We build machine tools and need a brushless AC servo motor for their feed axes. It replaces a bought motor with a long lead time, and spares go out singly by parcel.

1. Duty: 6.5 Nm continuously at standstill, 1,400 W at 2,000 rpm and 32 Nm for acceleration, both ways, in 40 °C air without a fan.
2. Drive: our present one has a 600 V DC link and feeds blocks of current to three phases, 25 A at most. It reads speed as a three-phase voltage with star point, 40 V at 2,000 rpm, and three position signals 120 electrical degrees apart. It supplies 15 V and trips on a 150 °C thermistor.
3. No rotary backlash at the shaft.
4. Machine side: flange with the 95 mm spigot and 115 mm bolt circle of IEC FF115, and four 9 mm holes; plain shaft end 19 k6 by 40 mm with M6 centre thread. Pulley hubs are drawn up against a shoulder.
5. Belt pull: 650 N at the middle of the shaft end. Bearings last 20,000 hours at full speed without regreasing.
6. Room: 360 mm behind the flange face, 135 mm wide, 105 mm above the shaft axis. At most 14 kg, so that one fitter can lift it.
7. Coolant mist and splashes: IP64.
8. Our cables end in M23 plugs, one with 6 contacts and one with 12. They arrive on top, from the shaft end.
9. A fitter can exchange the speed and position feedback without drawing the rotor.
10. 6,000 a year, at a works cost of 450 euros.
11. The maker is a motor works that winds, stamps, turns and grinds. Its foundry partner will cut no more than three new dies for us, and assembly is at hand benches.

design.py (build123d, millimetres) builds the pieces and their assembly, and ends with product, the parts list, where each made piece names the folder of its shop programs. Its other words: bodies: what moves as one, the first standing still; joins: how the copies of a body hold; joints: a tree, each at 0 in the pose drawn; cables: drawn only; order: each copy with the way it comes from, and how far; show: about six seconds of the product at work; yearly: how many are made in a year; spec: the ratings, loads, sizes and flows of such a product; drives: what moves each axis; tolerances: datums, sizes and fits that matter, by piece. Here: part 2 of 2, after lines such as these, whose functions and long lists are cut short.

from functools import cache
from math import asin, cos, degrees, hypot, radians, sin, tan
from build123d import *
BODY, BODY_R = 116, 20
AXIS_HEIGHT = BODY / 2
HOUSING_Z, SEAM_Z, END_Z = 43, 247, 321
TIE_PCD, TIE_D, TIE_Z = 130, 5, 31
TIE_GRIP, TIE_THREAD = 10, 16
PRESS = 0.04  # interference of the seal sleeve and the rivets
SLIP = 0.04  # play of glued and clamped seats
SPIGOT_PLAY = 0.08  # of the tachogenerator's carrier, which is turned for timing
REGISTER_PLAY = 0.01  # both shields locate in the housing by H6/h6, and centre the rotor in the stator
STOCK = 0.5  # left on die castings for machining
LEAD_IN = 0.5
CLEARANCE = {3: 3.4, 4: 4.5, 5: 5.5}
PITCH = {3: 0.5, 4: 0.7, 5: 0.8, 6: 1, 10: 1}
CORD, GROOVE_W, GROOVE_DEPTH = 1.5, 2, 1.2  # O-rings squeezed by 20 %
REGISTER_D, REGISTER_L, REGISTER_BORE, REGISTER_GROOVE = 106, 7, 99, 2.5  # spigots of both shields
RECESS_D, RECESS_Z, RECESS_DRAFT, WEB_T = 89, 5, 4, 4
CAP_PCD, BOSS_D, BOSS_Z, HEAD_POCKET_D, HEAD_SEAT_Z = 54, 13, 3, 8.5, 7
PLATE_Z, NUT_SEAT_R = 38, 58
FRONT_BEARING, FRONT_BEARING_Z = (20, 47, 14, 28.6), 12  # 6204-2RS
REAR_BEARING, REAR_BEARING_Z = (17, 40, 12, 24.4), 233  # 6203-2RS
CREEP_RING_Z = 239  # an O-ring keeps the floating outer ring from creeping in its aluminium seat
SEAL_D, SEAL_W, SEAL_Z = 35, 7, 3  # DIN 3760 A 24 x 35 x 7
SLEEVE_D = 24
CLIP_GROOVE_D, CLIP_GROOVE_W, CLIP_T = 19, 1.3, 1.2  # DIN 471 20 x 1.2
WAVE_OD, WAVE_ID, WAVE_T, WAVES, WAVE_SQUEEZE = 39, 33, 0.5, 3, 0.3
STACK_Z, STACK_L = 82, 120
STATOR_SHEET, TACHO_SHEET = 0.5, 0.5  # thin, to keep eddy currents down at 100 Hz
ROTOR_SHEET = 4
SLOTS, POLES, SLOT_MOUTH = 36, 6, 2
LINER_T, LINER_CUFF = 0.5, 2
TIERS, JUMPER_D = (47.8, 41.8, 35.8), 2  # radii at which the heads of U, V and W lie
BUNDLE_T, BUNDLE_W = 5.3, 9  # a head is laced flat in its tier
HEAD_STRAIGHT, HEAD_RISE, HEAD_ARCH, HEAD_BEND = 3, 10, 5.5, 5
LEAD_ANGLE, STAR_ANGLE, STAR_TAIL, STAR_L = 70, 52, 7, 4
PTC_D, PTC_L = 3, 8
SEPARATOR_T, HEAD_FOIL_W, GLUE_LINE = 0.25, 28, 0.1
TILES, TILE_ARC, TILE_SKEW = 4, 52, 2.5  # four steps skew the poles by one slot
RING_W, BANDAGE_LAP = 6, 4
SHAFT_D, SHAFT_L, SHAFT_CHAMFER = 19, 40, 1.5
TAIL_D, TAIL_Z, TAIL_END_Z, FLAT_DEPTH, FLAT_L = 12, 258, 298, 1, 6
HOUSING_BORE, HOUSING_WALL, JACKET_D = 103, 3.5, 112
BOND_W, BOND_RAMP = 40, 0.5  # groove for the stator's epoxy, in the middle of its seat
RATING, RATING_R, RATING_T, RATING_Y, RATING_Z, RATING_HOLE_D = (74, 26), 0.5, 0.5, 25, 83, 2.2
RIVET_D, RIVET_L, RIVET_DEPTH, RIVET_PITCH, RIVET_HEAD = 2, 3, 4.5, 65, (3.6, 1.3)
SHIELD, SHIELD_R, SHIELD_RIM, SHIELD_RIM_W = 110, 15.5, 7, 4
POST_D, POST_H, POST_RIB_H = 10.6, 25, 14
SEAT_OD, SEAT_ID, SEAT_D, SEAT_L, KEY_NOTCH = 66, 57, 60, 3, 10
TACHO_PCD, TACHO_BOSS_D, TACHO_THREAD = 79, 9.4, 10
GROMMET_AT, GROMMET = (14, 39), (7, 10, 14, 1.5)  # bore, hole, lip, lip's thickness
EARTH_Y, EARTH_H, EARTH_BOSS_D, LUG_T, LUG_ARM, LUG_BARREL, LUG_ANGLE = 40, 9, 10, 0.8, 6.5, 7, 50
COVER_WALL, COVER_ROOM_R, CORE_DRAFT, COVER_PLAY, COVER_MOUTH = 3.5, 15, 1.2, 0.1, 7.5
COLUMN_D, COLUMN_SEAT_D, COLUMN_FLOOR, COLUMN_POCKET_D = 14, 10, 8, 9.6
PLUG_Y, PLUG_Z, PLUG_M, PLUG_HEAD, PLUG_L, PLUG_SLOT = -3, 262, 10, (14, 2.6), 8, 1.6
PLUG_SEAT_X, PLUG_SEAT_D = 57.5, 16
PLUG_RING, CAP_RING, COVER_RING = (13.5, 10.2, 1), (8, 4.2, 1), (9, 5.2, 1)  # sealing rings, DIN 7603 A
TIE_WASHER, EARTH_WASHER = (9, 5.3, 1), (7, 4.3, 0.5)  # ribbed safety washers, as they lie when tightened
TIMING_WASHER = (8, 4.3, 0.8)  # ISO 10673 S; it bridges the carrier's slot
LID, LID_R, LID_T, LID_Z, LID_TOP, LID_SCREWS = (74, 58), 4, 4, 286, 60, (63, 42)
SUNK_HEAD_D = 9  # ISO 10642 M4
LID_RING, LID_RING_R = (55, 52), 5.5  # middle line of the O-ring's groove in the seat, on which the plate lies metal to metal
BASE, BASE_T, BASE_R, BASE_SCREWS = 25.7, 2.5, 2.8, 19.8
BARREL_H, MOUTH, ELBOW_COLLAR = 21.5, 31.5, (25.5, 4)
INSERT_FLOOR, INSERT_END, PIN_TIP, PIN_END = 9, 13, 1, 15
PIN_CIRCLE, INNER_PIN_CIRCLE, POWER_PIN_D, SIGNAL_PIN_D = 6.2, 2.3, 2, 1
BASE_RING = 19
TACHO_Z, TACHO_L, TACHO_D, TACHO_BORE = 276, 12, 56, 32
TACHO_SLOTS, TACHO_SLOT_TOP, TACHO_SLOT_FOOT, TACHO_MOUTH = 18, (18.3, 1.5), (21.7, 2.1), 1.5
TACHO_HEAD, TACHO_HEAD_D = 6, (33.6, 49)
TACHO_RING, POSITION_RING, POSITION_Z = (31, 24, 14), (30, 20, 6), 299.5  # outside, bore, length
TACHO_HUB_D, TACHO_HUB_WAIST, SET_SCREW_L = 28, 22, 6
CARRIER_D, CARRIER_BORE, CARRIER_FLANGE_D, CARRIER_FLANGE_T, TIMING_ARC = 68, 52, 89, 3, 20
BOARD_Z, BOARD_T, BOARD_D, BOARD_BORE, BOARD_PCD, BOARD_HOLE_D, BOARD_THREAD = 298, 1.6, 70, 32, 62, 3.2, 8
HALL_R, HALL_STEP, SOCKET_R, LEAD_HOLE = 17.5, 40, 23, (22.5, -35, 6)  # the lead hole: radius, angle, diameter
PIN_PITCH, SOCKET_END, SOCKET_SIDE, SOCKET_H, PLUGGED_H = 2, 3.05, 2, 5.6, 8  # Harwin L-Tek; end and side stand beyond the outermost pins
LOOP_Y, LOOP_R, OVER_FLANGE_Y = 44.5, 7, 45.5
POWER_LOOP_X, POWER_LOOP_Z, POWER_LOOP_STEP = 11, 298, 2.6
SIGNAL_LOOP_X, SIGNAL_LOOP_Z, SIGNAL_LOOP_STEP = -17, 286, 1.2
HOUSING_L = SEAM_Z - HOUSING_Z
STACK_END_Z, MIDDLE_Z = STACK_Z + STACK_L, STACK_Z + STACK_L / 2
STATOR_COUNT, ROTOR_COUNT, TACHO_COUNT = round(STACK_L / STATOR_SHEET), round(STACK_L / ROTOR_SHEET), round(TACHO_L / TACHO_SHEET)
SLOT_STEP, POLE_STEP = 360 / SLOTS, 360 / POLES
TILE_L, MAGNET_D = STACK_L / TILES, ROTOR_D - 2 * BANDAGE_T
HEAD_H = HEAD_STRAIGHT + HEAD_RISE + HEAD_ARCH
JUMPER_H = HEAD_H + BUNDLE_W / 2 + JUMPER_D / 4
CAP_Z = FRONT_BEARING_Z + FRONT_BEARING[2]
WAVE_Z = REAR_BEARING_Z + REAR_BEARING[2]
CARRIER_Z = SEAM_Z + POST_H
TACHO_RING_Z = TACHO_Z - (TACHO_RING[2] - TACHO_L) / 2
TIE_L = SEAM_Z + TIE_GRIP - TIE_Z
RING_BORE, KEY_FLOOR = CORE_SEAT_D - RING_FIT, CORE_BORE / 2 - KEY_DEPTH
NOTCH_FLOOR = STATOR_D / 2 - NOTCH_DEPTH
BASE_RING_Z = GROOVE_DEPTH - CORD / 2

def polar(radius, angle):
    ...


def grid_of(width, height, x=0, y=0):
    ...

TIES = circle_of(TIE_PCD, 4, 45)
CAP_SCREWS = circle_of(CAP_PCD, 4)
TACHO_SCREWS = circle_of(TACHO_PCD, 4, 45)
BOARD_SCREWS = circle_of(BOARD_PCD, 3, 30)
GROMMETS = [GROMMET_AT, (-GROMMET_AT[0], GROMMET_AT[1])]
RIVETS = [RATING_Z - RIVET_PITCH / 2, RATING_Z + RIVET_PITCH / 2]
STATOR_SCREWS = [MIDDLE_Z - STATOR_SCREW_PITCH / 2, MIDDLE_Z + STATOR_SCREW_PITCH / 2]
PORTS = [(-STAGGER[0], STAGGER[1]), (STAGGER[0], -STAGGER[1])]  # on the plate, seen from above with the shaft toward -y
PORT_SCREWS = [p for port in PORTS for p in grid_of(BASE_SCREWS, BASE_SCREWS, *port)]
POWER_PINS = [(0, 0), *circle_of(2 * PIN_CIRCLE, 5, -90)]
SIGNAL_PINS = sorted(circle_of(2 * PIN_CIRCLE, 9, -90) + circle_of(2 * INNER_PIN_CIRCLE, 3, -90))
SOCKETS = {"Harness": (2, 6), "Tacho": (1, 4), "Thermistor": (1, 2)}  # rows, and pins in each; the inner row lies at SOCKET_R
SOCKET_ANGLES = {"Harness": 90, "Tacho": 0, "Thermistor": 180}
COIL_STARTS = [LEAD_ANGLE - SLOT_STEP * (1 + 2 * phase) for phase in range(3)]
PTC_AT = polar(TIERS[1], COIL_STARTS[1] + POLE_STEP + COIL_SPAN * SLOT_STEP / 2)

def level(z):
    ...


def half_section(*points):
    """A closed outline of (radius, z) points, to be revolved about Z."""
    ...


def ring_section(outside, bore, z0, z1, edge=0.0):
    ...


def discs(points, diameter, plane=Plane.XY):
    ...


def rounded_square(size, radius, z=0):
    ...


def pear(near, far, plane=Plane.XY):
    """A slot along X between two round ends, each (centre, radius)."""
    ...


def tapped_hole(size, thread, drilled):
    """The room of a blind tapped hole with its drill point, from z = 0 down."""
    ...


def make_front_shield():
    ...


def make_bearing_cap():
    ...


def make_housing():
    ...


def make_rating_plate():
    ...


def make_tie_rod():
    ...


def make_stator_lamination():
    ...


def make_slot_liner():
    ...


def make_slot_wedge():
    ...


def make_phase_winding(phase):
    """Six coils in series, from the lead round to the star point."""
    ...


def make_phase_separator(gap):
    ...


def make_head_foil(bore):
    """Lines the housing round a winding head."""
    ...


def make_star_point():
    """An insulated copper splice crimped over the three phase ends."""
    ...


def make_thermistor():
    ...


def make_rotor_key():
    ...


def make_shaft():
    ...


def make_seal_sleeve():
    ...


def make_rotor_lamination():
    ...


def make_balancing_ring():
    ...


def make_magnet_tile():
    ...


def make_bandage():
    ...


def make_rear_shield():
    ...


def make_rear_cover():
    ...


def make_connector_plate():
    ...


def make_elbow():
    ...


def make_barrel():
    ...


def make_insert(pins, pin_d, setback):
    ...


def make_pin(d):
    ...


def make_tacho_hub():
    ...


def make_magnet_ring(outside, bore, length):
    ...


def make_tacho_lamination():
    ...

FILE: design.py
def make_tacho_winding():
    side = pear(*[(x, r - SLIP) for x, r in (TACHO_SLOT_TOP, TACHO_SLOT_FOOT)], level(-3))
    with BuildPart() as winding:
        for z in (-TACHO_HEAD, TACHO_L + 0.5):
            revolve(ring_section(TACHO_HEAD_D[1], TACHO_HEAD_D[0] - 0.4, z, z + TACHO_HEAD - 0.5))
        fillet(winding.edges().filter_by(GeomType.CIRCLE), 1.5)
        with BuildSketch(level(-3)):
            with PolarLocations(0, TACHO_SLOTS):
                add(side)
        extrude(amount=TACHO_L + 6)
    return winding.part


CARRIER_SPIGOT_R = (SEAT_D - SPIGOT_PLAY) / 2
CARRIER_OUTSIDE = [(CARRIER_SPIGOT_R - LEAD_IN, -SEAT_L), (CARRIER_SPIGOT_R, LEAD_IN - SEAT_L), (CARRIER_SPIGOT_R, 0), (CARRIER_FLANGE_D / 2, 0),
                   (CARRIER_FLANGE_D / 2, CARRIER_FLANGE_T), (CARRIER_D / 2, CARRIER_FLANGE_T), (CARRIER_D / 2, BOARD_Z - CARRIER_Z)]
CARRIER_INSIDE = [(TACHO_D / 2 + LEAD_IN, BOARD_Z - CARRIER_Z), (TACHO_D / 2, BOARD_Z - CARRIER_Z - LEAD_IN), (TACHO_D / 2, TACHO_Z - CARRIER_Z),
                  (CARRIER_BORE / 2, TACHO_Z - CARRIER_Z), (CARRIER_BORE / 2, -SEAT_L)]


def make_tacho_carrier():
    with BuildPart() as carrier:
        revolve(half_section(*CARRIER_OUTSIDE, *CARRIER_INSIDE))
        with BuildSketch():  # slots in which it is turned for timing
            for k in range(4):
                with BuildLine(mode=Mode.PRIVATE) as arc:
                    CenterArc((0, 0), TACHO_PCD / 2, 45 + 90 * k - TIMING_ARC / 2, TIMING_ARC)
                SlotArc(arc.edges()[0], CLEARANCE[4])
        extrude(amount=CARRIER_FLANGE_T, dir=(0, 0, 1), mode=Mode.SUBTRACT)
        with Locations(*[(x, y, BOARD_Z - CARRIER_Z) for x, y in BOARD_SCREWS]):
            add(tapped_hole(3, BOARD_THREAD, BOARD_THREAD + 2), mode=Mode.SUBTRACT)
    return carrier.part


def make_hall_board():
    with BuildPart() as board:
        revolve(ring_section(BOARD_D, BOARD_BORE, 0, BOARD_T))
        extrude(discs(BOARD_SCREWS, BOARD_HOLE_D), amount=BOARD_T, mode=Mode.SUBTRACT)
        extrude(discs([polar(*LEAD_HOLE[:2])], LEAD_HOLE[2]), amount=BOARD_T, mode=Mode.SUBTRACT)
    return board.part


def socket_size(rows, pins):
    return PIN_PITCH * (rows - 1) + 2 * SOCKET_SIDE, PIN_PITCH * (pins - 1) + 2 * SOCKET_END


def socket_radius(name):
    """Of a socket's middle on the board."""
    return SOCKET_R + PIN_PITCH * (SOCKETS[name][0] - 1) / 2


def plug_section(rows, pins, z):
    width, length = socket_size(rows, pins)
    with BuildSketch(level(z)) as sketch:
        Rectangle(width - 1.2, length - 2)
        with Locations((width / 2 - 0.6, 0)):  # its key
            Rectangle(1.2, PIN_PITCH * (pins - 1))
    return sketch.sketch


def make_socket(rows, pins):
    with BuildPart() as socket:
        Box(*socket_size(rows, pins), SOCKET_H, align=(Align.CENTER, Align.CENTER, Align.MIN))
        extrude(plug_section(rows, pins, 1.5), amount=SOCKET_H, mode=Mode.SUBTRACT)
    return socket.part


def make_plug(rows, pins):
    with BuildPart() as plug:
        extrude(plug_section(rows, pins, 1.5), amount=SOCKET_H - 1.5)
        with Locations((0, 0, SOCKET_H)):
            Box(*socket_size(rows, pins), PLUGGED_H - SOCKET_H, align=(Align.CENTER, Align.CENTER, Align.MIN))
    return plug.part


# ---------------------------------------------------------------- Standard parts
SOCKET_HEADS = {3: (5.5, 2.5), 4: (7, 3), 5: (8.5, 4)}  # ISO 4762: head, key
NUT_AF, NUT_H = 8, 4.7  # ISO 4032 M5


def hexagon(across, z):
    with BuildSketch(level(z)) as sketch:
        RegularPolygon(across / 2, 6, major_radius=False)
    return sketch.sketch


def shank(d, length):
    return [(0, -length), (0.38 * d, -length), (d / 2, 0.12 * d - length)]


def make_socket_screw(d, length):
    head, key = SOCKET_HEADS[d]
    with BuildPart() as screw:
        revolve(half_section(*shank(d, length), (d / 2, 0), (head / 2, 0), (head / 2, 0.9 * d), (0.45 * head, d), (0, d)))
        extrude(hexagon(key, d), amount=-0.55 * d, mode=Mode.SUBTRACT)
    return screw.part


def make_sunk_screw(d, length):
    with BuildPart() as screw:
        revolve(half_section(*shank(d, length), (d / 2, (d - SUNK_HEAD_D) / 2), (SUNK_HEAD_D / 2, 0), (0, 0)))
        extrude(hexagon(2.5, 0), amount=-1.8, mode=Mode.SUBTRACT)
    return screw.part


def make_set_screw(d, length):
    with BuildPart() as screw:
        revolve(half_section(*shank(d, length), (d / 2, 0), (0, 0)))
        extrude(hexagon(d / 2, 0), amount=-2.5, mode=Mode.SUBTRACT)
    return screw.part


def make_nut():
    with BuildPart() as nut:
        extrude(hexagon(NUT_AF, 0), amount=NUT_H)
        revolve(half_section((TIE_D / 2, 0), (NUT_AF / 2, 0), (NUT_AF / 2 + 1, 0.8), (NUT_AF / 2 + 1, NUT_H - 0.8), (NUT_AF / 2, NUT_H),
                             (TIE_D / 2, NUT_H)), mode=Mode.INTERSECT)
    return nut.part


def make_washer(outside, bore, thickness):
    with BuildPart() as washer:
        revolve(ring_section(outside, bore, 0, thickness))
    return washer.part


def make_inner_ring(bore, outside, width, middle):
    with BuildPart() as ring:
        revolve(ring_section(middle, bore, 0, width, 0.3))
    return ring.part


def make_outer_ring(bore, outside, width, middle):
    with BuildPart() as ring:
        revolve(ring_section(outside, middle + 0.6, 0, width, 0.3))
    return ring.part


def make_circlip():
    with BuildPart() as clip:
        with BuildSketch():
            with Locations((0, -0.6)):
                Circle(CLIP_GROOVE_D / 2 + 2)
            with GridLocations(5, 0, 2, 1):
                with Locations((0, CLIP_GROOVE_D / 2 + 1.7)):
                    Circle(2)
                    Circle(1, mode=Mode.SUBTRACT)
            Circle(CLIP_GROOVE_D / 2, mode=Mode.SUBTRACT)
            Rectangle(1.2, CLIP_GROOVE_D, align=(Align.CENTER, Align.MIN), mode=Mode.SUBTRACT)
        extrude(amount=CLIP_T)
    return clip.part


def make_wave_washer():
    """Drawn a little higher than its gap; squeezed from 3.5 to 2, it presses the rear bearing with about 95 N."""
    rise = SEAM_Z - WAVE_Z + WAVE_SQUEEZE - WAVE_T
    rims = [Edge.make_spline([(*polar(d / 2, a), rise * (1 - cos(radians(WAVES * a))) / 2) for a in range(0, 360, 10)], periodic=True) for d in (WAVE_ID, WAVE_OD)]
    with BuildPart() as washer:
        add(Solid.extrude(Face.make_surface_from_curves(*rims), (0, 0, WAVE_T)))
    return washer.part


def make_shaft_seal():
    """From its back to its open side, which faces outward."""
    r, lip = SEAL_D / 2 + 0.05, SLEEVE_D / 2 - 0.2
    with BuildPart() as seal:
        revolve(half_section((r - 0.4, 0), (r, 0.8), (r, SEAL_W - 0.8), (r - 0.4, SEAL_W), (r - 1.4, SEAL_W), (r - 1.4, 1.4), (lip + 2, 1.4),
                             (lip + 2, SEAL_W - 1), (lip + 0.8, SEAL_W - 1), (lip, SEAL_W - 2), (lip + 0.9, 1.4), (lip + 0.9, 0)))
    return seal.part


def make_o_ring(bore):
    with BuildPart() as ring:
        Torus((bore + CORD) / 2, CORD / 2)
    return ring.part


def make_cover_ring():
    """A round O-ring as it lies in the rear shield's square groove."""
    size, corner = SHIELD + COVER_PLAY - CORD, SHIELD_R + (COVER_PLAY - CORD) / 2
    with BuildPart() as ring:
        sweep(discs([(size / 2, 0)], CORD, Plane.XZ), path=rounded_square(size, corner).wire())
    return ring.part


def make_plate_ring():
    """A round O-ring as it lies in its groove round the cover's window."""
    with BuildSketch() as middle:
        RectangleRounded(*LID_RING, LID_RING_R)
    with BuildPart() as ring:
        sweep(discs([(LID_RING[0] / 2, 0)], CORD, Plane.XZ), path=middle.sketch.wire())
    return ring.part


def make_grommet():
    bore, hole, lip, lip_t = GROMMET
    with BuildPart() as grommet:
        revolve(ring_section(lip, bore, -lip_t, WEB_T + STOCK + lip_t, 0.6))
        revolve(ring_section(lip + 1, hole, 0, WEB_T + STOCK), mode=Mode.SUBTRACT)
    return grommet.part


def make_earth_lug():
    with BuildPart() as lug:
        with BuildSketch():
            Circle(4)
            Rectangle(LUG_ARM, 3.4, align=(Align.MIN, Align.CENTER))
            Circle(4.3 / 2, mode=Mode.SUBTRACT)
        extrude(amount=LUG_T)
        extrude(discs([(LUG_ARM, 0)], 3.6), amount=LUG_BARREL)
    return lug.part


def make_side_plug():
    d, h = PLUG_HEAD
    with BuildPart() as plug:
        revolve(half_section((0, -PLUG_L), (PLUG_M / 2 - LEAD_IN, -PLUG_L), (PLUG_M / 2, LEAD_IN - PLUG_L), (PLUG_M / 2, 0), (d / 2, 0), (d / 2, h), (0, h)))
        fillet(plug.edges().group_by(Axis.Z)[-1], 1)
        with Locations((0, 0, h)):
            Box(d, PLUG_SLOT, 2 * PLUG_SLOT, mode=Mode.SUBTRACT)
    return plug.part


def make_rivet():
    d, h = RIVET_HEAD
    with BuildPart() as rivet:
        with BuildSketch(Plane.XZ):
            with BuildLine():
                Polyline((0, h), (0, -RIVET_L), (RIVET_D / 2 - 0.2, -RIVET_L), ((RIVET_D + PRESS) / 2, 0.5 - RIVET_L), ((RIVET_D + PRESS) / 2, 0), (d / 2, 0))
                TangentArc((0, h), (d / 2, 0), tangent=(1, 0))
            make_face()
        revolve()
    return rivet.part


# ---------------------------------------------------------------- Places in the product
MOTOR = Location(Plane((0, 0, AXIS_HEIGHT), x_dir=(-1, 0, 0), z_dir=(0, 1, 0)))
FORWARD, RIGHT, BELOW = Rot(180, 0, 0), Rot(0, -90, 0), Rot(90, 0, 0)


def at(z, x=0, y=0, turn=0):
    return MOTOR * Location((x, y, z), (0, 0, turn))


def on_lid(x, y, rise=0):
    return Pos(x, LID_Z + y, AXIS_HEIGHT + LID_TOP + rise)


def at_mouth(port, x=0, y=0):
    return at(LID_Z + PORTS[port][1] - MOUTH, x - PORTS[port][0], LID_TOP + BARREL_H + y)


def on_board(name):
    angle = SOCKET_ANGLES[name]
    return at(BOARD_Z + BOARD_T, *polar(socket_radius(name), angle), angle)


if __name__ == "__main__":
    stator_sheet, rotor_sheet, tacho_sheet = make_stator_lamination(), make_rotor_lamination(), make_tacho_lamination()
    liner, wedge, tile, ring = make_slot_liner(), make_slot_wedge(), make_magnet_tile(), make_balancing_ring()
    outer_strip, inner_strip = make_phase_separator(0), make_phase_separator(1)
    rod, nut, rivet, grommet = make_tie_rod(), make_nut(), make_rivet(), make_grommet()
    cap_screw, cover_screw, tacho_screw = make_socket_screw(4, 30), make_socket_screw(5, 20), make_socket_screw(4, 10)
    small_screw, lid_screw = make_socket_screw(3, 6), make_sunk_screw(4, 10)
    board_screw, register_ring, base_ring = make_socket_screw(3, 8), make_o_ring(REGISTER_D - 2 * CORD), make_o_ring(BASE_RING)
    elbow, barrel, power_pin, signal_pin = make_elbow(), make_barrel(), make_pin(POWER_PIN_D), make_pin(SIGNAL_PIN_D)
    tie_washer, cap_ring, cover_ring, set_screw = make_washer(*TIE_WASHER), make_washer(*CAP_RING), make_washer(*COVER_RING), make_set_screw(4, SET_SCREW_L)
    timing_washer = make_washer(*TIMING_WASHER)
    groove_z = REGISTER_GROOVE + GROOVE_W / 2
    strips_z = [STACK_Z - HEAD_H - BUNDLE_W / 2, STACK_END_Z + HEAD_STRAIGHT + HEAD_RISE]
    assembly = Compound(children=[
        at(HOUSING_Z) * make_housing(),  # Housing-1
        at(0) * make_front_shield(),  # Front shield-1
        at(SEAM_Z) * make_rear_shield(),  # Rear shield-1
        at(SEAM_Z) * make_rear_cover(),  # Rear cover-1
        *[at(TIE_Z, *p) * rod for p in TIES],  # Tie rod
        *[at(PLATE_Z, *p) * FORWARD * tie_washer for p in TIES],  # Tie washer
        *[at(PLATE_Z - TIE_WASHER[2], *p) * FORWARD * nut for p in TIES],  # Tie nut
        *[at(CARRIER_Z + COLUMN_FLOOR, *p) * cover_ring for p in TIES],  # Cover screw seal
        *[at(CARRIER_Z + COLUMN_FLOOR + COVER_RING[2], *p) * cover_screw for p in TIES],  # Cover screw
        *[at(z) * register_ring for z in (HOUSING_Z + groove_z, SEAM_Z - groove_z)],  # Housing O-ring
        at(SEAM_Z + groove_z) * make_cover_ring(),  # Cover O-ring-1
        at(RATING_Z, -BODY / 2, RATING_Y) * RIGHT * make_rating_plate(),  # Rating plate-1
        *[at(z, -BODY / 2 - RATING_T, RATING_Y) * RIGHT * rivet for z in RIVETS],  # Drive rivet
        at(PLUG_Z, -PLUG_SEAT_X, PLUG_Y) * RIGHT * make_washer(*PLUG_RING),  # Plug seal-1
        at(PLUG_Z, -PLUG_SEAT_X - PLUG_RING[2], PLUG_Y) * RIGHT * Rot(0, 0, 55) * make_side_plug(),  # Side plug-1

        *[at(STACK_Z + k * STATOR_SHEET) * stator_sheet for k in range(STATOR_COUNT)],  # Stator lamination
        *[at(STACK_Z - LINER_CUFF, turn=k * SLOT_STEP) * liner for k in range(SLOTS)],  # Slot liner
        *[at(STACK_Z - LINER_CUFF, turn=k * SLOT_STEP) * wedge for k in range(SLOTS)],  # Slot wedge
        at(MIDDLE_Z) * make_phase_winding(0),  # Winding U-1
        at(MIDDLE_Z) * make_phase_winding(1),  # Winding V-1
        at(MIDDLE_Z) * make_phase_winding(2),  # Winding W-1
        *[at(z) * outer_strip for z in strips_z],  # Outer phase separator
        *[at(z) * inner_strip for z in strips_z],  # Inner phase separator
        at(STACK_END_Z + JUMPER_H + STAR_TAIL - STAR_L, turn=STAR_ANGLE) * make_star_point(),  # Star point-1
        at(STACK_END_Z + HEAD_H - 1, *PTC_AT) * make_thermistor(),  # Thermistor-1
        at(STACK_Z - HEAD_FOIL_W) * make_head_foil(HOUSING_BORE),  # Front head foil-1
        at(STACK_END_Z + LINER_CUFF) * make_head_foil(REGISTER_D),  # Rear head foil-1
        *[at(z, 0, -NOTCH_FLOOR - SET_SCREW_L) * BELOW * set_screw for z in STATOR_SCREWS],  # Stator screw

        at(0) * make_shaft(),  # Shaft-1
        at(0) * make_seal_sleeve(),  # Seal sleeve-1
        at(MIDDLE_Z, -KEY_FLOOR) * RIGHT * make_rotor_key(),  # Rotor key-1
        *[at(STACK_Z + k * ROTOR_SHEET) * rotor_sheet for k in range(ROTOR_COUNT)],  # Rotor lamination
        *[at(z) * ring for z in (STACK_Z - RING_W, STACK_END_Z)],  # Balancing ring
        *[at(STACK_Z + k * TILE_L, turn=pole * POLE_STEP + k * TILE_SKEW) * tile for k in range(TILES) for pole in range(POLES)],  # Magnet tile
        at(STACK_Z - BANDAGE_LAP) * make_bandage(),  # Bandage-1

        at(SEAL_Z + SEAL_W) * FORWARD * make_shaft_seal(),  # Shaft seal-1
        at(FRONT_BEARING_Z - CLIP_T) * make_circlip(),  # Circlip-1
        at(FRONT_BEARING_Z) * make_inner_ring(*FRONT_BEARING),  # Front bearing inner ring-1
        at(FRONT_BEARING_Z) * make_outer_ring(*FRONT_BEARING),  # Front bearing outer ring-1
        at(CAP_Z) * make_bearing_cap(),  # Bearing cap-1
        *[at(HEAD_SEAT_Z, *p) * FORWARD * cap_ring for p in CAP_SCREWS],  # Cap screw seal
        *[at(HEAD_SEAT_Z - CAP_RING[2], *p) * FORWARD * cap_screw for p in CAP_SCREWS],  # Cap screw
        at(REAR_BEARING_Z) * make_inner_ring(*REAR_BEARING),  # Rear bearing inner ring-1
        at(REAR_BEARING_Z) * make_outer_ring(*REAR_BEARING),  # Rear bearing outer ring-1
        at(CREEP_RING_Z) * make_o_ring(REAR_BEARING[1]),  # Bearing O-ring-1
        at(WAVE_Z - WAVE_SQUEEZE / 2) * make_wave_washer(),  # Wave washer-1

        at(TAIL_Z) * make_tacho_hub(),  # Tacho hub-1
        at(PLUG_Z, FLAT_DEPTH - TAIL_D / 2 - SET_SCREW_L) * RIGHT * set_screw,  # Set screw-1
        at(TACHO_RING_Z) * make_magnet_ring(*TACHO_RING),  # Tacho magnet ring-1
        at(POSITION_Z) * make_magnet_ring(*POSITION_RING),  # Position magnet ring-1
        at(CARRIER_Z) * make_tacho_carrier(),  # Tacho carrier-1
        *[at(TACHO_Z + k * TACHO_SHEET) * tacho_sheet for k in range(TACHO_COUNT)],  # Tacho lamination
        at(TACHO_Z) * make_tacho_winding(),  # Tacho winding-1
        *[at(CARRIER_Z + CARRIER_FLANGE_T, *p) * timing_washer for p in TACHO_SCREWS],  # Timing washer
        *[at(CARRIER_Z + CARRIER_FLANGE_T + TIMING_WASHER[2], *p) * tacho_screw for p in TACHO_SCREWS],  # Timing screw
        at(BOARD_Z) * make_hall_board(),  # Hall board-1
        *[at(BOARD_Z + BOARD_T, *p) * board_screw for p in BOARD_SCREWS],  # Board screw
        on_board("Harness") * make_socket(*SOCKETS["Harness"]),  # Harness socket-1
        on_board("Harness") * make_plug(*SOCKETS["Harness"]),  # Harness plug-1
        on_board("Tacho") * make_socket(*SOCKETS["Tacho"]),  # Tacho socket-1
        on_board("Tacho") * make_plug(*SOCKETS["Tacho"]),  # Tacho plug-1
        on_board("Thermistor") * make_socket(*SOCKETS["Thermistor"]),  # Thermistor socket-1
        on_board("Thermistor") * make_plug(*SOCKETS["Thermistor"]),  # Thermistor plug-1
        *[at(SEAM_Z - STOCK, *p) * grommet for p in GROMMETS],  # Grommet
        at(SEAM_Z + EARTH_H, 0, EARTH_Y, LUG_ANGLE) * make_earth_lug(),  # Earth lug-1
        at(SEAM_Z + EARTH_H + LUG_T, 0, EARTH_Y) * make_washer(*EARTH_WASHER),  # Earth washer-1
        at(SEAM_Z + EARTH_H + LUG_T + EARTH_WASHER[2], 0, EARTH_Y) * make_socket_screw(4, 8),  # Earth screw-1

        on_lid(0, 0, -LID_T - GROOVE_DEPTH / 2) * make_plate_ring(),  # Plate O-ring-1
        on_lid(0, 0, -LID_T) * make_connector_plate(),  # Connector plate-1
        *[on_lid(*p) * lid_screw for p in grid_of(*LID_SCREWS)],  # Plate screw
        *[on_lid(*p, BASE_RING_Z + 0.15) * base_ring for p in PORTS],  # Connector O-ring
        *[on_lid(*p, BASE_T) * small_screw for p in PORT_SCREWS],  # Connector screw
        on_lid(*PORTS[0]) * elbow,  # Power connector elbow-1
        at_mouth(0) * barrel,  # Power connector barrel-1
        at_mouth(0) * make_insert(POWER_PINS, POWER_PIN_D, 0),  # Power connector insert-1
        *[at_mouth(0, *p) * power_pin for p in POWER_PINS],  # Power connector pin
        on_lid(*PORTS[1]) * elbow,  # Signal connector elbow-1
        at_mouth(1) * barrel,  # Signal connector barrel-1
        at_mouth(1) * make_insert(SIGNAL_PINS, SIGNAL_PIN_D, 1),  # Signal connector insert-1
        *[at_mouth(1, *p) * signal_pin for p in SIGNAL_PINS],  # Signal connector pin
    ])


# ---------------------------------------------------------------- Product
def copies(name, count):
    return [f"{name}-{k + 1}" for k in range(count)]


def spot(x, y, z):
    """A point of the motor's frame in the product's."""
    return [round(-x, 2), round(z, 2), round(AXIS_HEIGHT + y, 2)]


def lead(d, colour, *points):
    return {"d": d, "finish": f"{colour} plastic", "through": [["frame", spot(*point), [-way[0], way[2], way[1]]] for point, way in points]}


def put(names, way, travel):
    return {"put": [names] if isinstance(names, str) else names, "from": list(way), "travel": travel}


def formed(names, how):
    return [{"put": [name], "in_place": how} for name in names]


def stacked(names, travel):
    return [put(name, REAR, travel) for name in names]


def made(folder, material, finish, **more):
    return {"folder": folder, "material": material, "finish": finish, **more}


def unit(name, material, finish, grams, **more):
    return {"bought": name, "material": material, "finish": finish, "grams": grams, **more}


def thread(male, d, start, end):
    return {"male": male, "d": d, "pitch": PITCH[d], "from": list(start), "to": list(end)}


BACK, FORE, UP, DOWN = (0, 0, 1), (0, 0, -1), (0, 1, 0), (0, -1, 0)  # ways of the leads, in the motor's frame
REAR, FRONT, ABOVE, UNDER, SIDE = (0, 1, 0), (0, -1, 0), (0, 0, 1), (0, 0, -1), (1, 0, 0)  # ways of assembly, in the product's
PLUG_TOP = BOARD_Z + BOARD_T + PLUGGED_H


def into_pin(port, pin, column):
    """Up the elbow at that place in its bore, and forward into a contact's crimp."""
    x, z, y = -PORTS[port][0], LID_Z + PORTS[port][1], LID_TOP + BARREL_H + pin[1]
    return [((x + column[0], LID_TOP - 1, z + column[1]), UP), ((x + column[0], y - LOOP_R, z + column[1]), UP), ((x + pin[0], y, z - MOUTH + PIN_END), FORE)]


def service_loop(x, z, way):
    """Out along the carrier, up round a half circle at z, and back under the plate."""
    return [((x, LOOP_Y - LOOP_R, z), (0, 0, way)), ((x, LOOP_Y, z + way * LOOP_R), UP), ((x, LOOP_Y + LOOP_R, z), (0, 0, -way))]


def power_run(lane, pin, column):
    """Over the carrier's flange, round a loop and into the power connector."""
    x, turn_z = POWER_LOOP_X + lane * POWER_LOOP_STEP, LID_Z + PORTS[0][1] + column[1] + LOOP_R + 0.5
    return [((x, OVER_FLANGE_Y, CARRIER_Z + CARRIER_FLANGE_T / 2), BACK), *service_loop(x, POWER_LOOP_Z, 1),
            ((column[0] - PORTS[0][0], LOOP_Y + LOOP_R, turn_z), FORE), *into_pin(0, pin, column)]


def phase_lead(phase, colour, lane, pin, column):
    x, y = (a + b for a, b in zip(GROMMETS[0], polar(1.6, LEAD_ANGLE + 120 * phase)))
    return lead(2.2, colour, ((*polar(TIERS[phase], LEAD_ANGLE), STACK_END_Z + JUMPER_H + JUMPER_D / 2), BACK), ((x, y, SEAM_Z - 3), BACK),
                ((x, y, SEAM_Z + WEB_T + 3), BACK), *power_run(lane, pin, column))


def earth_lead():
    x, y = polar(LUG_ARM, LUG_ANGLE)
    return lead(2.2, "#9db800", ((x, EARTH_Y + y, SEAM_Z + EARTH_H + LUG_BARREL), BACK), *power_run(0, POWER_PINS[0], (-4, 0)))


def signal_lead(way, colour):
    """From the harness plug's two rows in turn; the inner row's leads arch over the outer row's."""
    rows, pins = SOCKETS["Harness"]
    pin, x, rise = SIGNAL_PINS[way], PIN_PITCH * (way // rows - (pins - 1) / 2), PIN_PITCH * (way % rows)
    lane = SIGNAL_LOOP_X + way * SIGNAL_LOOP_STEP
    return lead(1, colour, ((x, SOCKET_R + rise, PLUG_TOP), BACK), ((x, SOCKET_R + LOOP_R, PLUG_TOP + LOOP_R - rise), UP),
                ((lane, LOOP_Y - LOOP_R, PLUG_TOP - 3), FORE), *service_loop(lane, SIGNAL_LOOP_Z, -1), *into_pin(1, pin, (0.75 * pin[0], 0.75 * pin[1])))


def tacho_lead(way, colour):
    x, y = (a + b for a, b in zip(polar(*LEAD_HOLE[:2]), polar(1.2, 90 * way)))
    return lead(0.8, colour, ((x, y, TACHO_Z + TACHO_L + TACHO_HEAD), BACK), ((x, y, PLUG_TOP), BACK), ((SOCKET_R, PIN_PITCH * (way - 1.5), PLUG_TOP), FORE))


def thermistor_lead(side):
    x, y = GROMMETS[1]
    return lead(0.8, "blue", ((PTC_AT[0] + 0.6 * side, PTC_AT[1], STACK_END_Z + HEAD_H - 1 + PTC_L), BACK), ((x + side, y, SEAM_Z - 3), BACK),
                ((x + side, y, SEAM_Z + WEB_T + 3), BACK), ((x + side - 8, y + 2, CARRIER_Z + 2), BACK), ((-SOCKET_R + side, 28, PLUG_TOP - 2), (0, -1, 1)),
                ((-SOCKET_R, 6 + side, PLUG_TOP + 5), DOWN), ((-SOCKET_R, side, PLUG_TOP), FORE))


# Anthracite grey; flange face, seats, threads and the faces that carry earth are masked.
PAINT = "#4b4c59 paint"
STATOR_SHEETS, ROTOR_SHEETS = copies("Stator lamination", STATOR_COUNT), copies("Rotor lamination", ROTOR_COUNT)
TACHO_STACK = copies("Tacho lamination", TACHO_COUNT)
LINERS, WEDGES, MAGNETS = copies("Slot liner", SLOTS), copies("Slot wedge", SLOTS), copies("Magnet tile", TILES * POLES)
WINDINGS = ["Winding U-1", "Winding V-1", "Winding W-1"]
SEPARATORS = copies("Outer phase separator", 2) + copies("Inner phase separator", 2)
POWER = ["Power connector elbow-1", "Power connector barrel-1", "Power connector insert-1", *copies("Power connector pin", len(POWER_PINS))]
SIGNAL = ["Signal connector elbow-1", "Signal connector barrel-1", "Signal connector insert-1", *copies("Signal connector pin", len(SIGNAL_PINS))]
POWER_UNIT, SIGNAL_UNIT = "angled receptacle M23, 6 pins, 630 V 28 A", "angled receptacle M23, 12 pins, 160 V 7 A"
WIRE = "enamelled copper wire 0.9 mm, class F, wound into 6 coils of 32 turns and impregnated"
FOIL = "#efe6c8 plastic"
COLOURS = ["red", "blue", "grey", "pink", "violet", "white", "brown", "green", "yellow", "black", "orange"]

product = {
    "name": "AC servo motor",
    "yearly": 6000,
    "pieces": {
        "Housing": made("housing", "aluminium 6063-T6", PAINT),
        # Only the flange's face and its recess are bare; the whole neck is painted
        "Front shield": made("front_shield", "aluminium A380", "#b2acae aluminium", inside=PAINT),
        "Rear shield": made("rear_shield", "aluminium A380", "aluminium", threads=[thread(False, TIE_D, (*p, 0), (*p, POST_H)) for p in TIES]),
        "Rear cover": made("rear_cover", "aluminium A380", PAINT),
        "Connector plate": made("connector_plate", "aluminium 5052-H32", PAINT),
        "Rating plate": made("rating_plate", "aluminium 1050-H14", "aluminium"),
        "Tie rod": made("tie_rod", "bolt steel 23MnB4", PAINT, threads=[
            thread(True, TIE_D, (0, 0, 0), (0, 0, TIE_THREAD)), thread(True, TIE_D, (0, 0, TIE_L), (0, 0, TIE_L - TIE_THREAD))]),
        "Shaft": made("shaft", "steel C45", "steel"),
        "Seal sleeve": made("seal_sleeve", "bearing steel 100Cr6", "steel"),
        "Bearing cap": made("bearing_cap", "free-cutting steel 11SMnPb30", "zinc steel"),
        "Balancing ring": made("balancing_ring", "aluminium 6061-T6", "aluminium"),
        # The electrical strip comes varnished on both faces, which insulates sheet from sheet
        "Stator lamination": made("stator_lamination", "electrical steel M400-50A", "steel"),
        "Rotor lamination": made("rotor_lamination", "steel DC01", "steel"),
        "Tacho lamination": made("tacho_lamination", "electrical steel M400-50A", "steel"),
        # Liners and wedges are class F, like the wire
        "Slot liner": made("slot_liner", "aramid paper", FOIL),
        "Slot wedge": made("slot_wedge", "epoxy GRP", "#c8b060 plastic"),
        "Tacho hub": made("tacho_hub", "free-cutting steel 11SMnPb30", "blackened steel"),
        "Tacho carrier": made("tacho_carrier", "aluminium 6061-T6", "aluminium"),
        "Hall board": made("hall_board", "FR4", "green plastic"),

        # Neighbouring coils are wound in opposite senses, and V is fed from its other end
        **{f"Winding {phase}": unit(f"{WIRE}, phase {phase}", "copper", "copper", 420) for phase in "UVW"},
        "Tacho winding": unit("enamelled copper wire 0.28 mm, three phases of 414 turns, 40 V at 2000 rpm", "copper", "copper", 51),
        "Outer phase separator": unit("aramid paper tape 10 x 0.25, 285 long", "paper", FOIL, 0.7),
        "Inner phase separator": unit("aramid paper tape 10 x 0.25, 245 long", "paper", FOIL, 0.6),
        "Front head foil": unit("adhesive aramid paper tape 28 x 0.25, 323 long", "paper", FOIL, 2.2),
        "Rear head foil": unit("adhesive aramid paper tape 28 x 0.25, 332 long", "paper", FOIL, 2.2),
        "Star point": unit("insulated crimp splice for winding wire", "copper", FOIL, 0.8),
        "Thermistor": unit("PTC thermistor 150 C, DIN 44081", "ceramic", "black plastic", 0.3),
        "Magnet tile": unit("samarium-cobalt arc magnet SmCo5, 0.9 T, R26 x R29.7 x 30", "samarium-cobalt", "nickel", 23),
        "Bandage": unit("resin-impregnated glass banding tape, two opposed layers of 0.15", "epoxy GRP", "#c8b060 plastic", 13),
        "Tacho magnet ring": unit("ring magnet 31 x 24 x 14, six poles", "samarium-cobalt", "nickel", 35),
        "Position magnet ring": unit("ring magnet 30 x 20 x 6, six poles", "ferrite", "black plastic", 11),
        "Front bearing inner ring": {"bought": "BEARING 6204"},
        "Front bearing outer ring": {"bought": "BEARING 6204"},
        "Rear bearing inner ring": {"bought": "BEARING 6203"},
        "Rear bearing outer ring": {"bought": "BEARING 6203"},
        "Rotor key": unit("parallel key DIN 6885 A 8 x 7 x 110", "steel", "steel", 48),
        "Circlip": unit("circlip DIN 471 20 x 1.2", "spring steel", "blackened steel", 1.3, flexible=True),
        "Wave washer": unit("wave spring washer 39 x 33 x 0.5, free height 3.5", "spring steel", "blackened steel", 1.3, flexible=True),
        "Shaft seal": unit("radial shaft seal DIN 3760 A 24 x 35 x 7 FKM", "rubber FKM", "black rubber", 5),

        # Housing and shields run too hot for NBR; the bearings too have FKM seals, and grease for 150 C
        "Housing O-ring": {"bought": "ORING 103x1.5", "material": "rubber FKM"},
        "Bearing O-ring": {"bought": "ORING 40x1.5", "material": "rubber FKM"},
        "Cover O-ring": unit("O-ring 128 x 1.5 FKM", "rubber FKM", "black rubber", 1.3),
        "Plate O-ring": unit("O-ring 63 x 1.5 NBR", "rubber NBR", "black rubber", 0.4),
        "Connector O-ring": {"bought": "ORING 19x1.5"},
        "Grommet": unit("silicone grommet 7 x 10 x 14", "silicone", "black rubber", 0.6),
        "Side plug": unit("slotted blind plug M10x1", "brass", PAINT, 8, threads=[thread(True, PLUG_M, (0, 0, 0), (0, 0, -PLUG_L))]),
        "Plug seal": unit("sealing ring DIN 7603 A 10 x 13.5", "aluminium", PAINT, 0.2),
        "Cap screw seal": unit("sealing ring DIN 7603 A 4 x 8", "aluminium", "aluminium", 0.1),
        "Cover screw seal": unit("sealing ring DIN 7603 A 5 x 9", "aluminium", "aluminium", 0.1),
        "Tie washer": unit("ribbed safety washer VS 5, 5.3 x 9 x 1", "spring steel", PAINT, 0.3),
        "Earth washer": unit("ribbed safety washer S 4, 4.3 x 7 x 0.5", "spring steel", "zinc steel", 0.1),
        "Timing washer": unit("plain washer ISO 10673 S 4, 8 x 0.8", "steel", "zinc steel", 0.2),
        "Drive rivet": unit("grooved drive rivet ISO 8746 2 x 3", "steel", "zinc steel", 0.1),
        "Earth lug": unit("angled ring terminal M4, 1.5 mm2", "copper", "tin", 0.8),
        "Tie nut": {"bought": "ISO4032 M5", "finish": PAINT},
        # Every screw but the earth screw is set in medium-strength thread sealant, which locks it and closes its through hole;
        # the joins don't list it
        "Cap screw": {"bought": "ISO4762 M4x30", "finish": "brass"},  # steel with yellow-passivated zinc
        "Cover screw": {"bought": "ISO4762 M5x20"},
        "Timing screw": {"bought": "ISO4762 M4x10"},
        "Earth screw": {"bought": "ISO4762 M4x8"},
        "Board screw": {"bought": "ISO4762 M3x8"},
        "Set screw": {"bought": "ISO4026 M4x6"},
        "Stator screw": {"bought": "ISO4026 M4x6"},
        "Plate screw": {"bought": "ISO10642 M4x10", "finish": PAINT},
        "Connector screw": {"bought": "ISO4762 M3x6", "finish": PAINT},
        # The board runs as hot as the rear shield, so all its parts are rated for 125 C
        **{f"{name} {half}": unit(f"Harwin L-Tek {kind}, {rows} x {pins} ways, 2 mm pitch, 125 C", "PPS-GF40", "black plastic", grams * rows * pins)
           for name, (rows, pins) in SOCKETS.items() for half, kind, grams in (("socket", "male header connector", 0.08), ("plug", "female crimp connector", 0.06))},
        "Power connector elbow": unit(POWER_UNIT, "zinc", PAINT, 50),
        "Power connector barrel": unit(POWER_UNIT, "brass", "#cdbb9a nickel", 13),
        "Power connector insert": unit(POWER_UNIT, "PBT-GF30", "black plastic", 2.4),
        "Power connector pin": unit(POWER_UNIT, "brass", "gold", 0.5),
        "Signal connector elbow": unit(SIGNAL_UNIT, "zinc", PAINT, 50),
        "Signal connector barrel": unit(SIGNAL_UNIT, "brass", "#cdbb9a nickel", 13),
        "Signal connector insert": unit(SIGNAL_UNIT, "PBT-GF30", "black plastic", 2.4),
        "Signal connector pin": unit(SIGNAL_UNIT, "brass", "gold", 0.2),
    },
    "bodies": {
        "frame": ["Housing-1"],
        "rotor": ["Shaft-1", "Rotor key-1", "Seal sleeve-1", "Circlip-1", "Front bearing inner ring-1", "Rear bearing inner ring-1", *ROTOR_SHEETS,
                  *copies("Balancing ring", 2), *MAGNETS, "Bandage-1", "Tacho hub-1", "Set screw-1", "Tacho magnet ring-1", "Position magnet ring-1"],
    },
    "joints": [{"name": "shaft", "type": "hinge", "on": "frame", "moves": "rotor", "at": spot(0, 0, FRONT_BEARING_Z), "axis": [0, 1, 0]}],
    "tolerances": {
        "Housing": {"features": [{"at": [REGISTER_D / 2, 0, z], "size": "H6"} for z in (REGISTER_L / 2, HOUSING_L - REGISTER_L / 2)]},
        **{shield: {"features": [{"at": [(REGISTER_D - REGISTER_PLAY) / 2, 0, z + way * land], "size": "js6"}
                                 for land in (REGISTER_GROOVE / 2, REGISTER_L - 2 * LEAD_IN)]}
           for shield, z, way in (("Front shield", HOUSING_Z, 1), ("Rear shield", 0, -1))},
    },
    # 192 turns a phase in 0.6 T give 1.69 Nm/A: 6.7 Nm at 4 A, 32 Nm at 19 A, 353 V at 2000 rpm; the rows of tiles are north and south in turn
    "drives": [{"joint": "shaft", "by": ["Winding U-1", "Magnet tile-1"], "rated": 6.7, "peak": 32, "speed": 12000, "brake": False}],
    "joins": [
        # The stack is welded along its free keyways and then soaked in resin, which also holds what lies in the slots;
        # only the resin is listed
        *[[a, b, "glue"] for a, b in zip(STATOR_SHEETS, STATOR_SHEETS[1:])],
        # Shrunk in at both ends; class F one-part epoxy fills the groove between, and is cured at 120 C, while the housing is wide
        *[[sheet, "Housing-1", "glue" if abs((k + 0.5) * STATOR_SHEET - STACK_L / 2) < BOND_W / 2 else "press"] for k, sheet in enumerate(STATOR_SHEETS)],
        *[[name, STATOR_SHEETS[0], "glue"] for name in LINERS],
        *[[wedge, liner, "glue"] for wedge, liner in zip(WEDGES, LINERS)],
        *[[name, LINERS[round(start / SLOT_STEP)], "glue"] for name, start in zip(WINDINGS, COIL_STARTS)],
        *[[name, WINDINGS[k // 2], "glue"] for k, name in enumerate(SEPARATORS)],
        *[["Star point-1", name, "crimp"] for name in WINDINGS],
        ["Thermistor-1", "Winding V-1", "glue"],
        *[[f"{end} head foil-1", "Housing-1", "glue"] for end in ("Front", "Rear")],
        *[[name, "Rear shield-1", "glue"] for name in copies("Tie rod", 4)],  # high-strength thread sealant
        # Rotor
        *[[sheet, "Shaft-1", "glue"] for sheet in ROTOR_SHEETS],  # retaining compound for 180 C, which also fills the key's play
        *[[name, "Shaft-1", "press"] for name in [*copies("Balancing ring", 2), "Rotor key-1", "Seal sleeve-1",
                                                  "Front bearing inner ring-1", "Rear bearing inner ring-1"]],
        *[[name, ROTOR_SHEETS[(k // POLES * 2 + 1) * ROTOR_COUNT // (2 * TILES)], "glue"] for k, name in enumerate(MAGNETS)],
        *[["Bandage-1", name, "glue"] for name in ["Magnet tile-1", *copies("Balancing ring", 2)]],
        ["Shaft seal-1", "Front shield-1", "press"],
        ["Bearing O-ring-1", "Rear bearing outer ring-1", "press"],  # it only grips the ring, which still floats along the axis
        # Feedback unit. Both rings are glued on blank and magnetised on the hub in one fixture, which takes its angle from the set screw's hole,
        # as the tiles' gluing fixture does from the shaft's flat. The stack is glued in on a mandrel that keys its slots to the board's threads
        *[[name, "Tacho hub-1", "glue"] for name in ("Tacho magnet ring-1", "Position magnet ring-1")],
        *[[sheet, "Tacho carrier-1", "glue"] for sheet in TACHO_STACK],
        ["Tacho winding-1", TACHO_STACK[0], "glue"],
        *[[f"{name} socket-1", "Hall board-1", "solder"] for name in SOCKETS],
        *[[f"{name} plug-1", f"{name} socket-1", "press"] for name in SOCKETS],  # friction locks, pulled by hand
        *[[name, "Housing-1", "press"] for name in copies("Drive rivet", 2)],
    ],
    # Rails, all from the drive in its cabinet, which also holds the fuses, the current limit and the stop circuit:
    # - Earth: the power connector's middle pin, 1.5 mm2 lead, earth screw in the rear shield; bare joint faces and screws carry it on
    #   to housing, front shield, cover, plate and connector shells. Two pins are spare for a brake.
    # - 15 V, 50 mA: signal connector, harness, Hall board; its three latches report to the drive's commutation inputs.
    # - Tachogenerator, three phases and star point, 40 V: its plug on the board, harness, the drive's speed input.
    # - Thermistor pair: its plug on the board, harness, the drive's trip input. One signal pin is spare.
    "cables": [
        phase_lead(0, "black", 3, POWER_PINS[3], (4, 4)),
        phase_lead(1, "red", 1, POWER_PINS[4], (-1.4, 4.5)),
        phase_lead(2, "white", 2, POWER_PINS[2], (1.4, -2)),
        earth_lead(),
        *[signal_lead(way, colour) for way, colour in enumerate(COLOURS)],
        *[tacho_lead(way, colour) for way, colour in enumerate(COLOURS[5:9])],
        *[thermistor_lead(side) for side in (-1, 1)],
    ],
    "order": [
        {"group": "stator", "steps": [
            {"put": [STATOR_SHEETS[0]]}, *stacked(STATOR_SHEETS[1:], 10),
            put(LINERS, REAR, STACK_L + 10),
            *formed(WINDINGS, "wound"),
            put(WEDGES, FRONT, STACK_L + 40),
            *formed(SEPARATORS, "threaded"),
            put("Star point-1", REAR, 10),
            put("Thermistor-1", REAR, 15)]},
        {"group": "rotor", "steps": [
            {"put": ["Shaft-1"]},
            put("Balancing ring-1", REAR, TAIL_END_Z - STACK_Z + 10),
            put("Rotor key-1", SIDE, 20),
            *stacked([*ROTOR_SHEETS, "Balancing ring-2"], TAIL_END_Z - STACK_Z + 10),
            *[put(name, (-polar(1, angle)[0], 0, polar(1, angle)[1]), 20) for k, name in enumerate(MAGNETS)
              for angle in [k % POLES * POLE_STEP + k // POLES * TILE_SKEW + TILE_ARC / 2]],
            *formed(["Bandage-1"], "wound"),
            put(["Rear bearing inner ring-1", "Rear bearing outer ring-1"], REAR, 70),
            put("Bearing cap-1", FRONT, 80),
            put(["Front bearing inner ring-1", "Front bearing outer ring-1"], FRONT, 70),
            put("Circlip-1", FRONT, 60),
            put("Seal sleeve-1", FRONT, 60)]},
        {"group": "drive end", "steps": [
            {"put": ["Front shield-1"]},
            put("Shaft seal-1", REAR, 55),
            put("Housing O-ring-1", REAR, 15),
            put("@rotor", REAR, 100),
            put(copies("Cap screw seal", 4), FRONT, 55),
            put(copies("Cap screw", 4), FRONT, 85)]},
        {"group": "rear end", "steps": [
            {"put": ["Rear shield-1"]},
            put(copies("Grommet", 2), REAR, 35),
            put("Housing O-ring-2", FRONT, 20),
            put("Cover O-ring-1", FRONT, 25),
            put("Wave washer-1", FRONT, 20),
            put("Bearing O-ring-1", FRONT, 15),
            put(copies("Tie rod", 4), FRONT, 30),
            put("Earth lug-1", REAR, 25),
            put("Earth washer-1", REAR, 25),
            put("Earth screw-1", REAR, 30)]},
        {"group": "tacho rotor", "steps": [
            {"put": ["Tacho hub-1"]},
            put("Tacho magnet ring-1", REAR, 40),
            put("Position magnet ring-1", REAR, 10)]},
        {"group": "tacho stack", "steps": [
            {"put": [TACHO_STACK[0]]}, *stacked(TACHO_STACK[1:], 10),
            *formed(["Tacho winding-1"], "wound")]},
        {"group": "board", "steps": [
            {"put": ["Hall board-1"]},
            put([f"{name} socket-1" for name in SOCKETS], REAR, 10)]},
        {"group": "tacho stator", "steps": [
            {"put": ["Tacho carrier-1"]},
            put("@tacho stack", REAR, 35),
            put("@board", REAR, 15),
            put(copies("Board screw", 3), REAR, 20)]},
        # The contacts are crimped on the leads, come through cover and plate, and clip into the inserts last; each connector goes on whole here
        {"group": "connectors", "steps": [
            {"put": ["Connector plate-1"]},
            put(copies("Connector O-ring", 2), ABOVE, 10),
            put(POWER, ABOVE, 10),
            put(SIGNAL, ABOVE, 40),
            put(copies("Connector screw", 8), ABOVE, 45)]},
        {"put": ["Housing-1"]},
        put("Front head foil-1", FRONT, 45),
        put("@stator", REAR, 200),
        put(copies("Stator screw", 2), UNDER, 15),
        put("Rear head foil-1", REAR, 50),
        put("@drive end", FRONT, 270),
        put("@rear end", REAR, 280),
        *[{"put": [name], "path": [[0, -10, 0], [-x, -10, y]]} for piece in ("Tie washer", "Tie nut") for name, (x, y) in zip(copies(piece, 4), TIES)],
        put("@tacho rotor", REAR, 50),
        put("Set screw-1", SIDE, 60),
        put("@tacho stator", REAR, 50),
        put(copies("Timing washer", 4), REAR, 50),
        put(copies("Timing screw", 4), REAR, 50),
        put([f"{name} plug-1" for name in SOCKETS], REAR, 15),
        put("Rear cover-1", REAR, 75),
        put(copies("Cover screw seal", 4), REAR, 45),
        put(copies("Cover screw", 4), REAR, 65),
        put("Plate O-ring-1", ABOVE, 10),
        put("@connectors", ABOVE, 15),
        put(copies("Plate screw", 4), ABOVE, 50),
        put("Plug seal-1", SIDE, 10),
        put("Side plug-1", SIDE, 15),
        put("Rating plate-1", SIDE, 10),
        put(copies("Drive rivet", 2), SIDE, 10),
    ],
    "show": [{"move": {"shaft": 720}, "seconds": 2.5}, {"move": {"shaft": -360}, "seconds": 2}, {"move": {"shaft": 0}, "seconds": 1.5}],
    "spec": {
        "grams": 11500,
        "volts": 600, "watts": 1400, "ip": 64,
        "size": [BODY, END_Z + SHAFT_L, None],
        "mates": [["Front shield-1", "PCD 115"], ["Shaft-1", "M6"]],
        "loads": [{"joint": "shaft", "newton_metres": 32}, {"on": "Shaft-1", "newtons": 650, "way": [0, 0, -1], "at": spot(0, 0, -SHAFT_L / 2)}],
    },
}
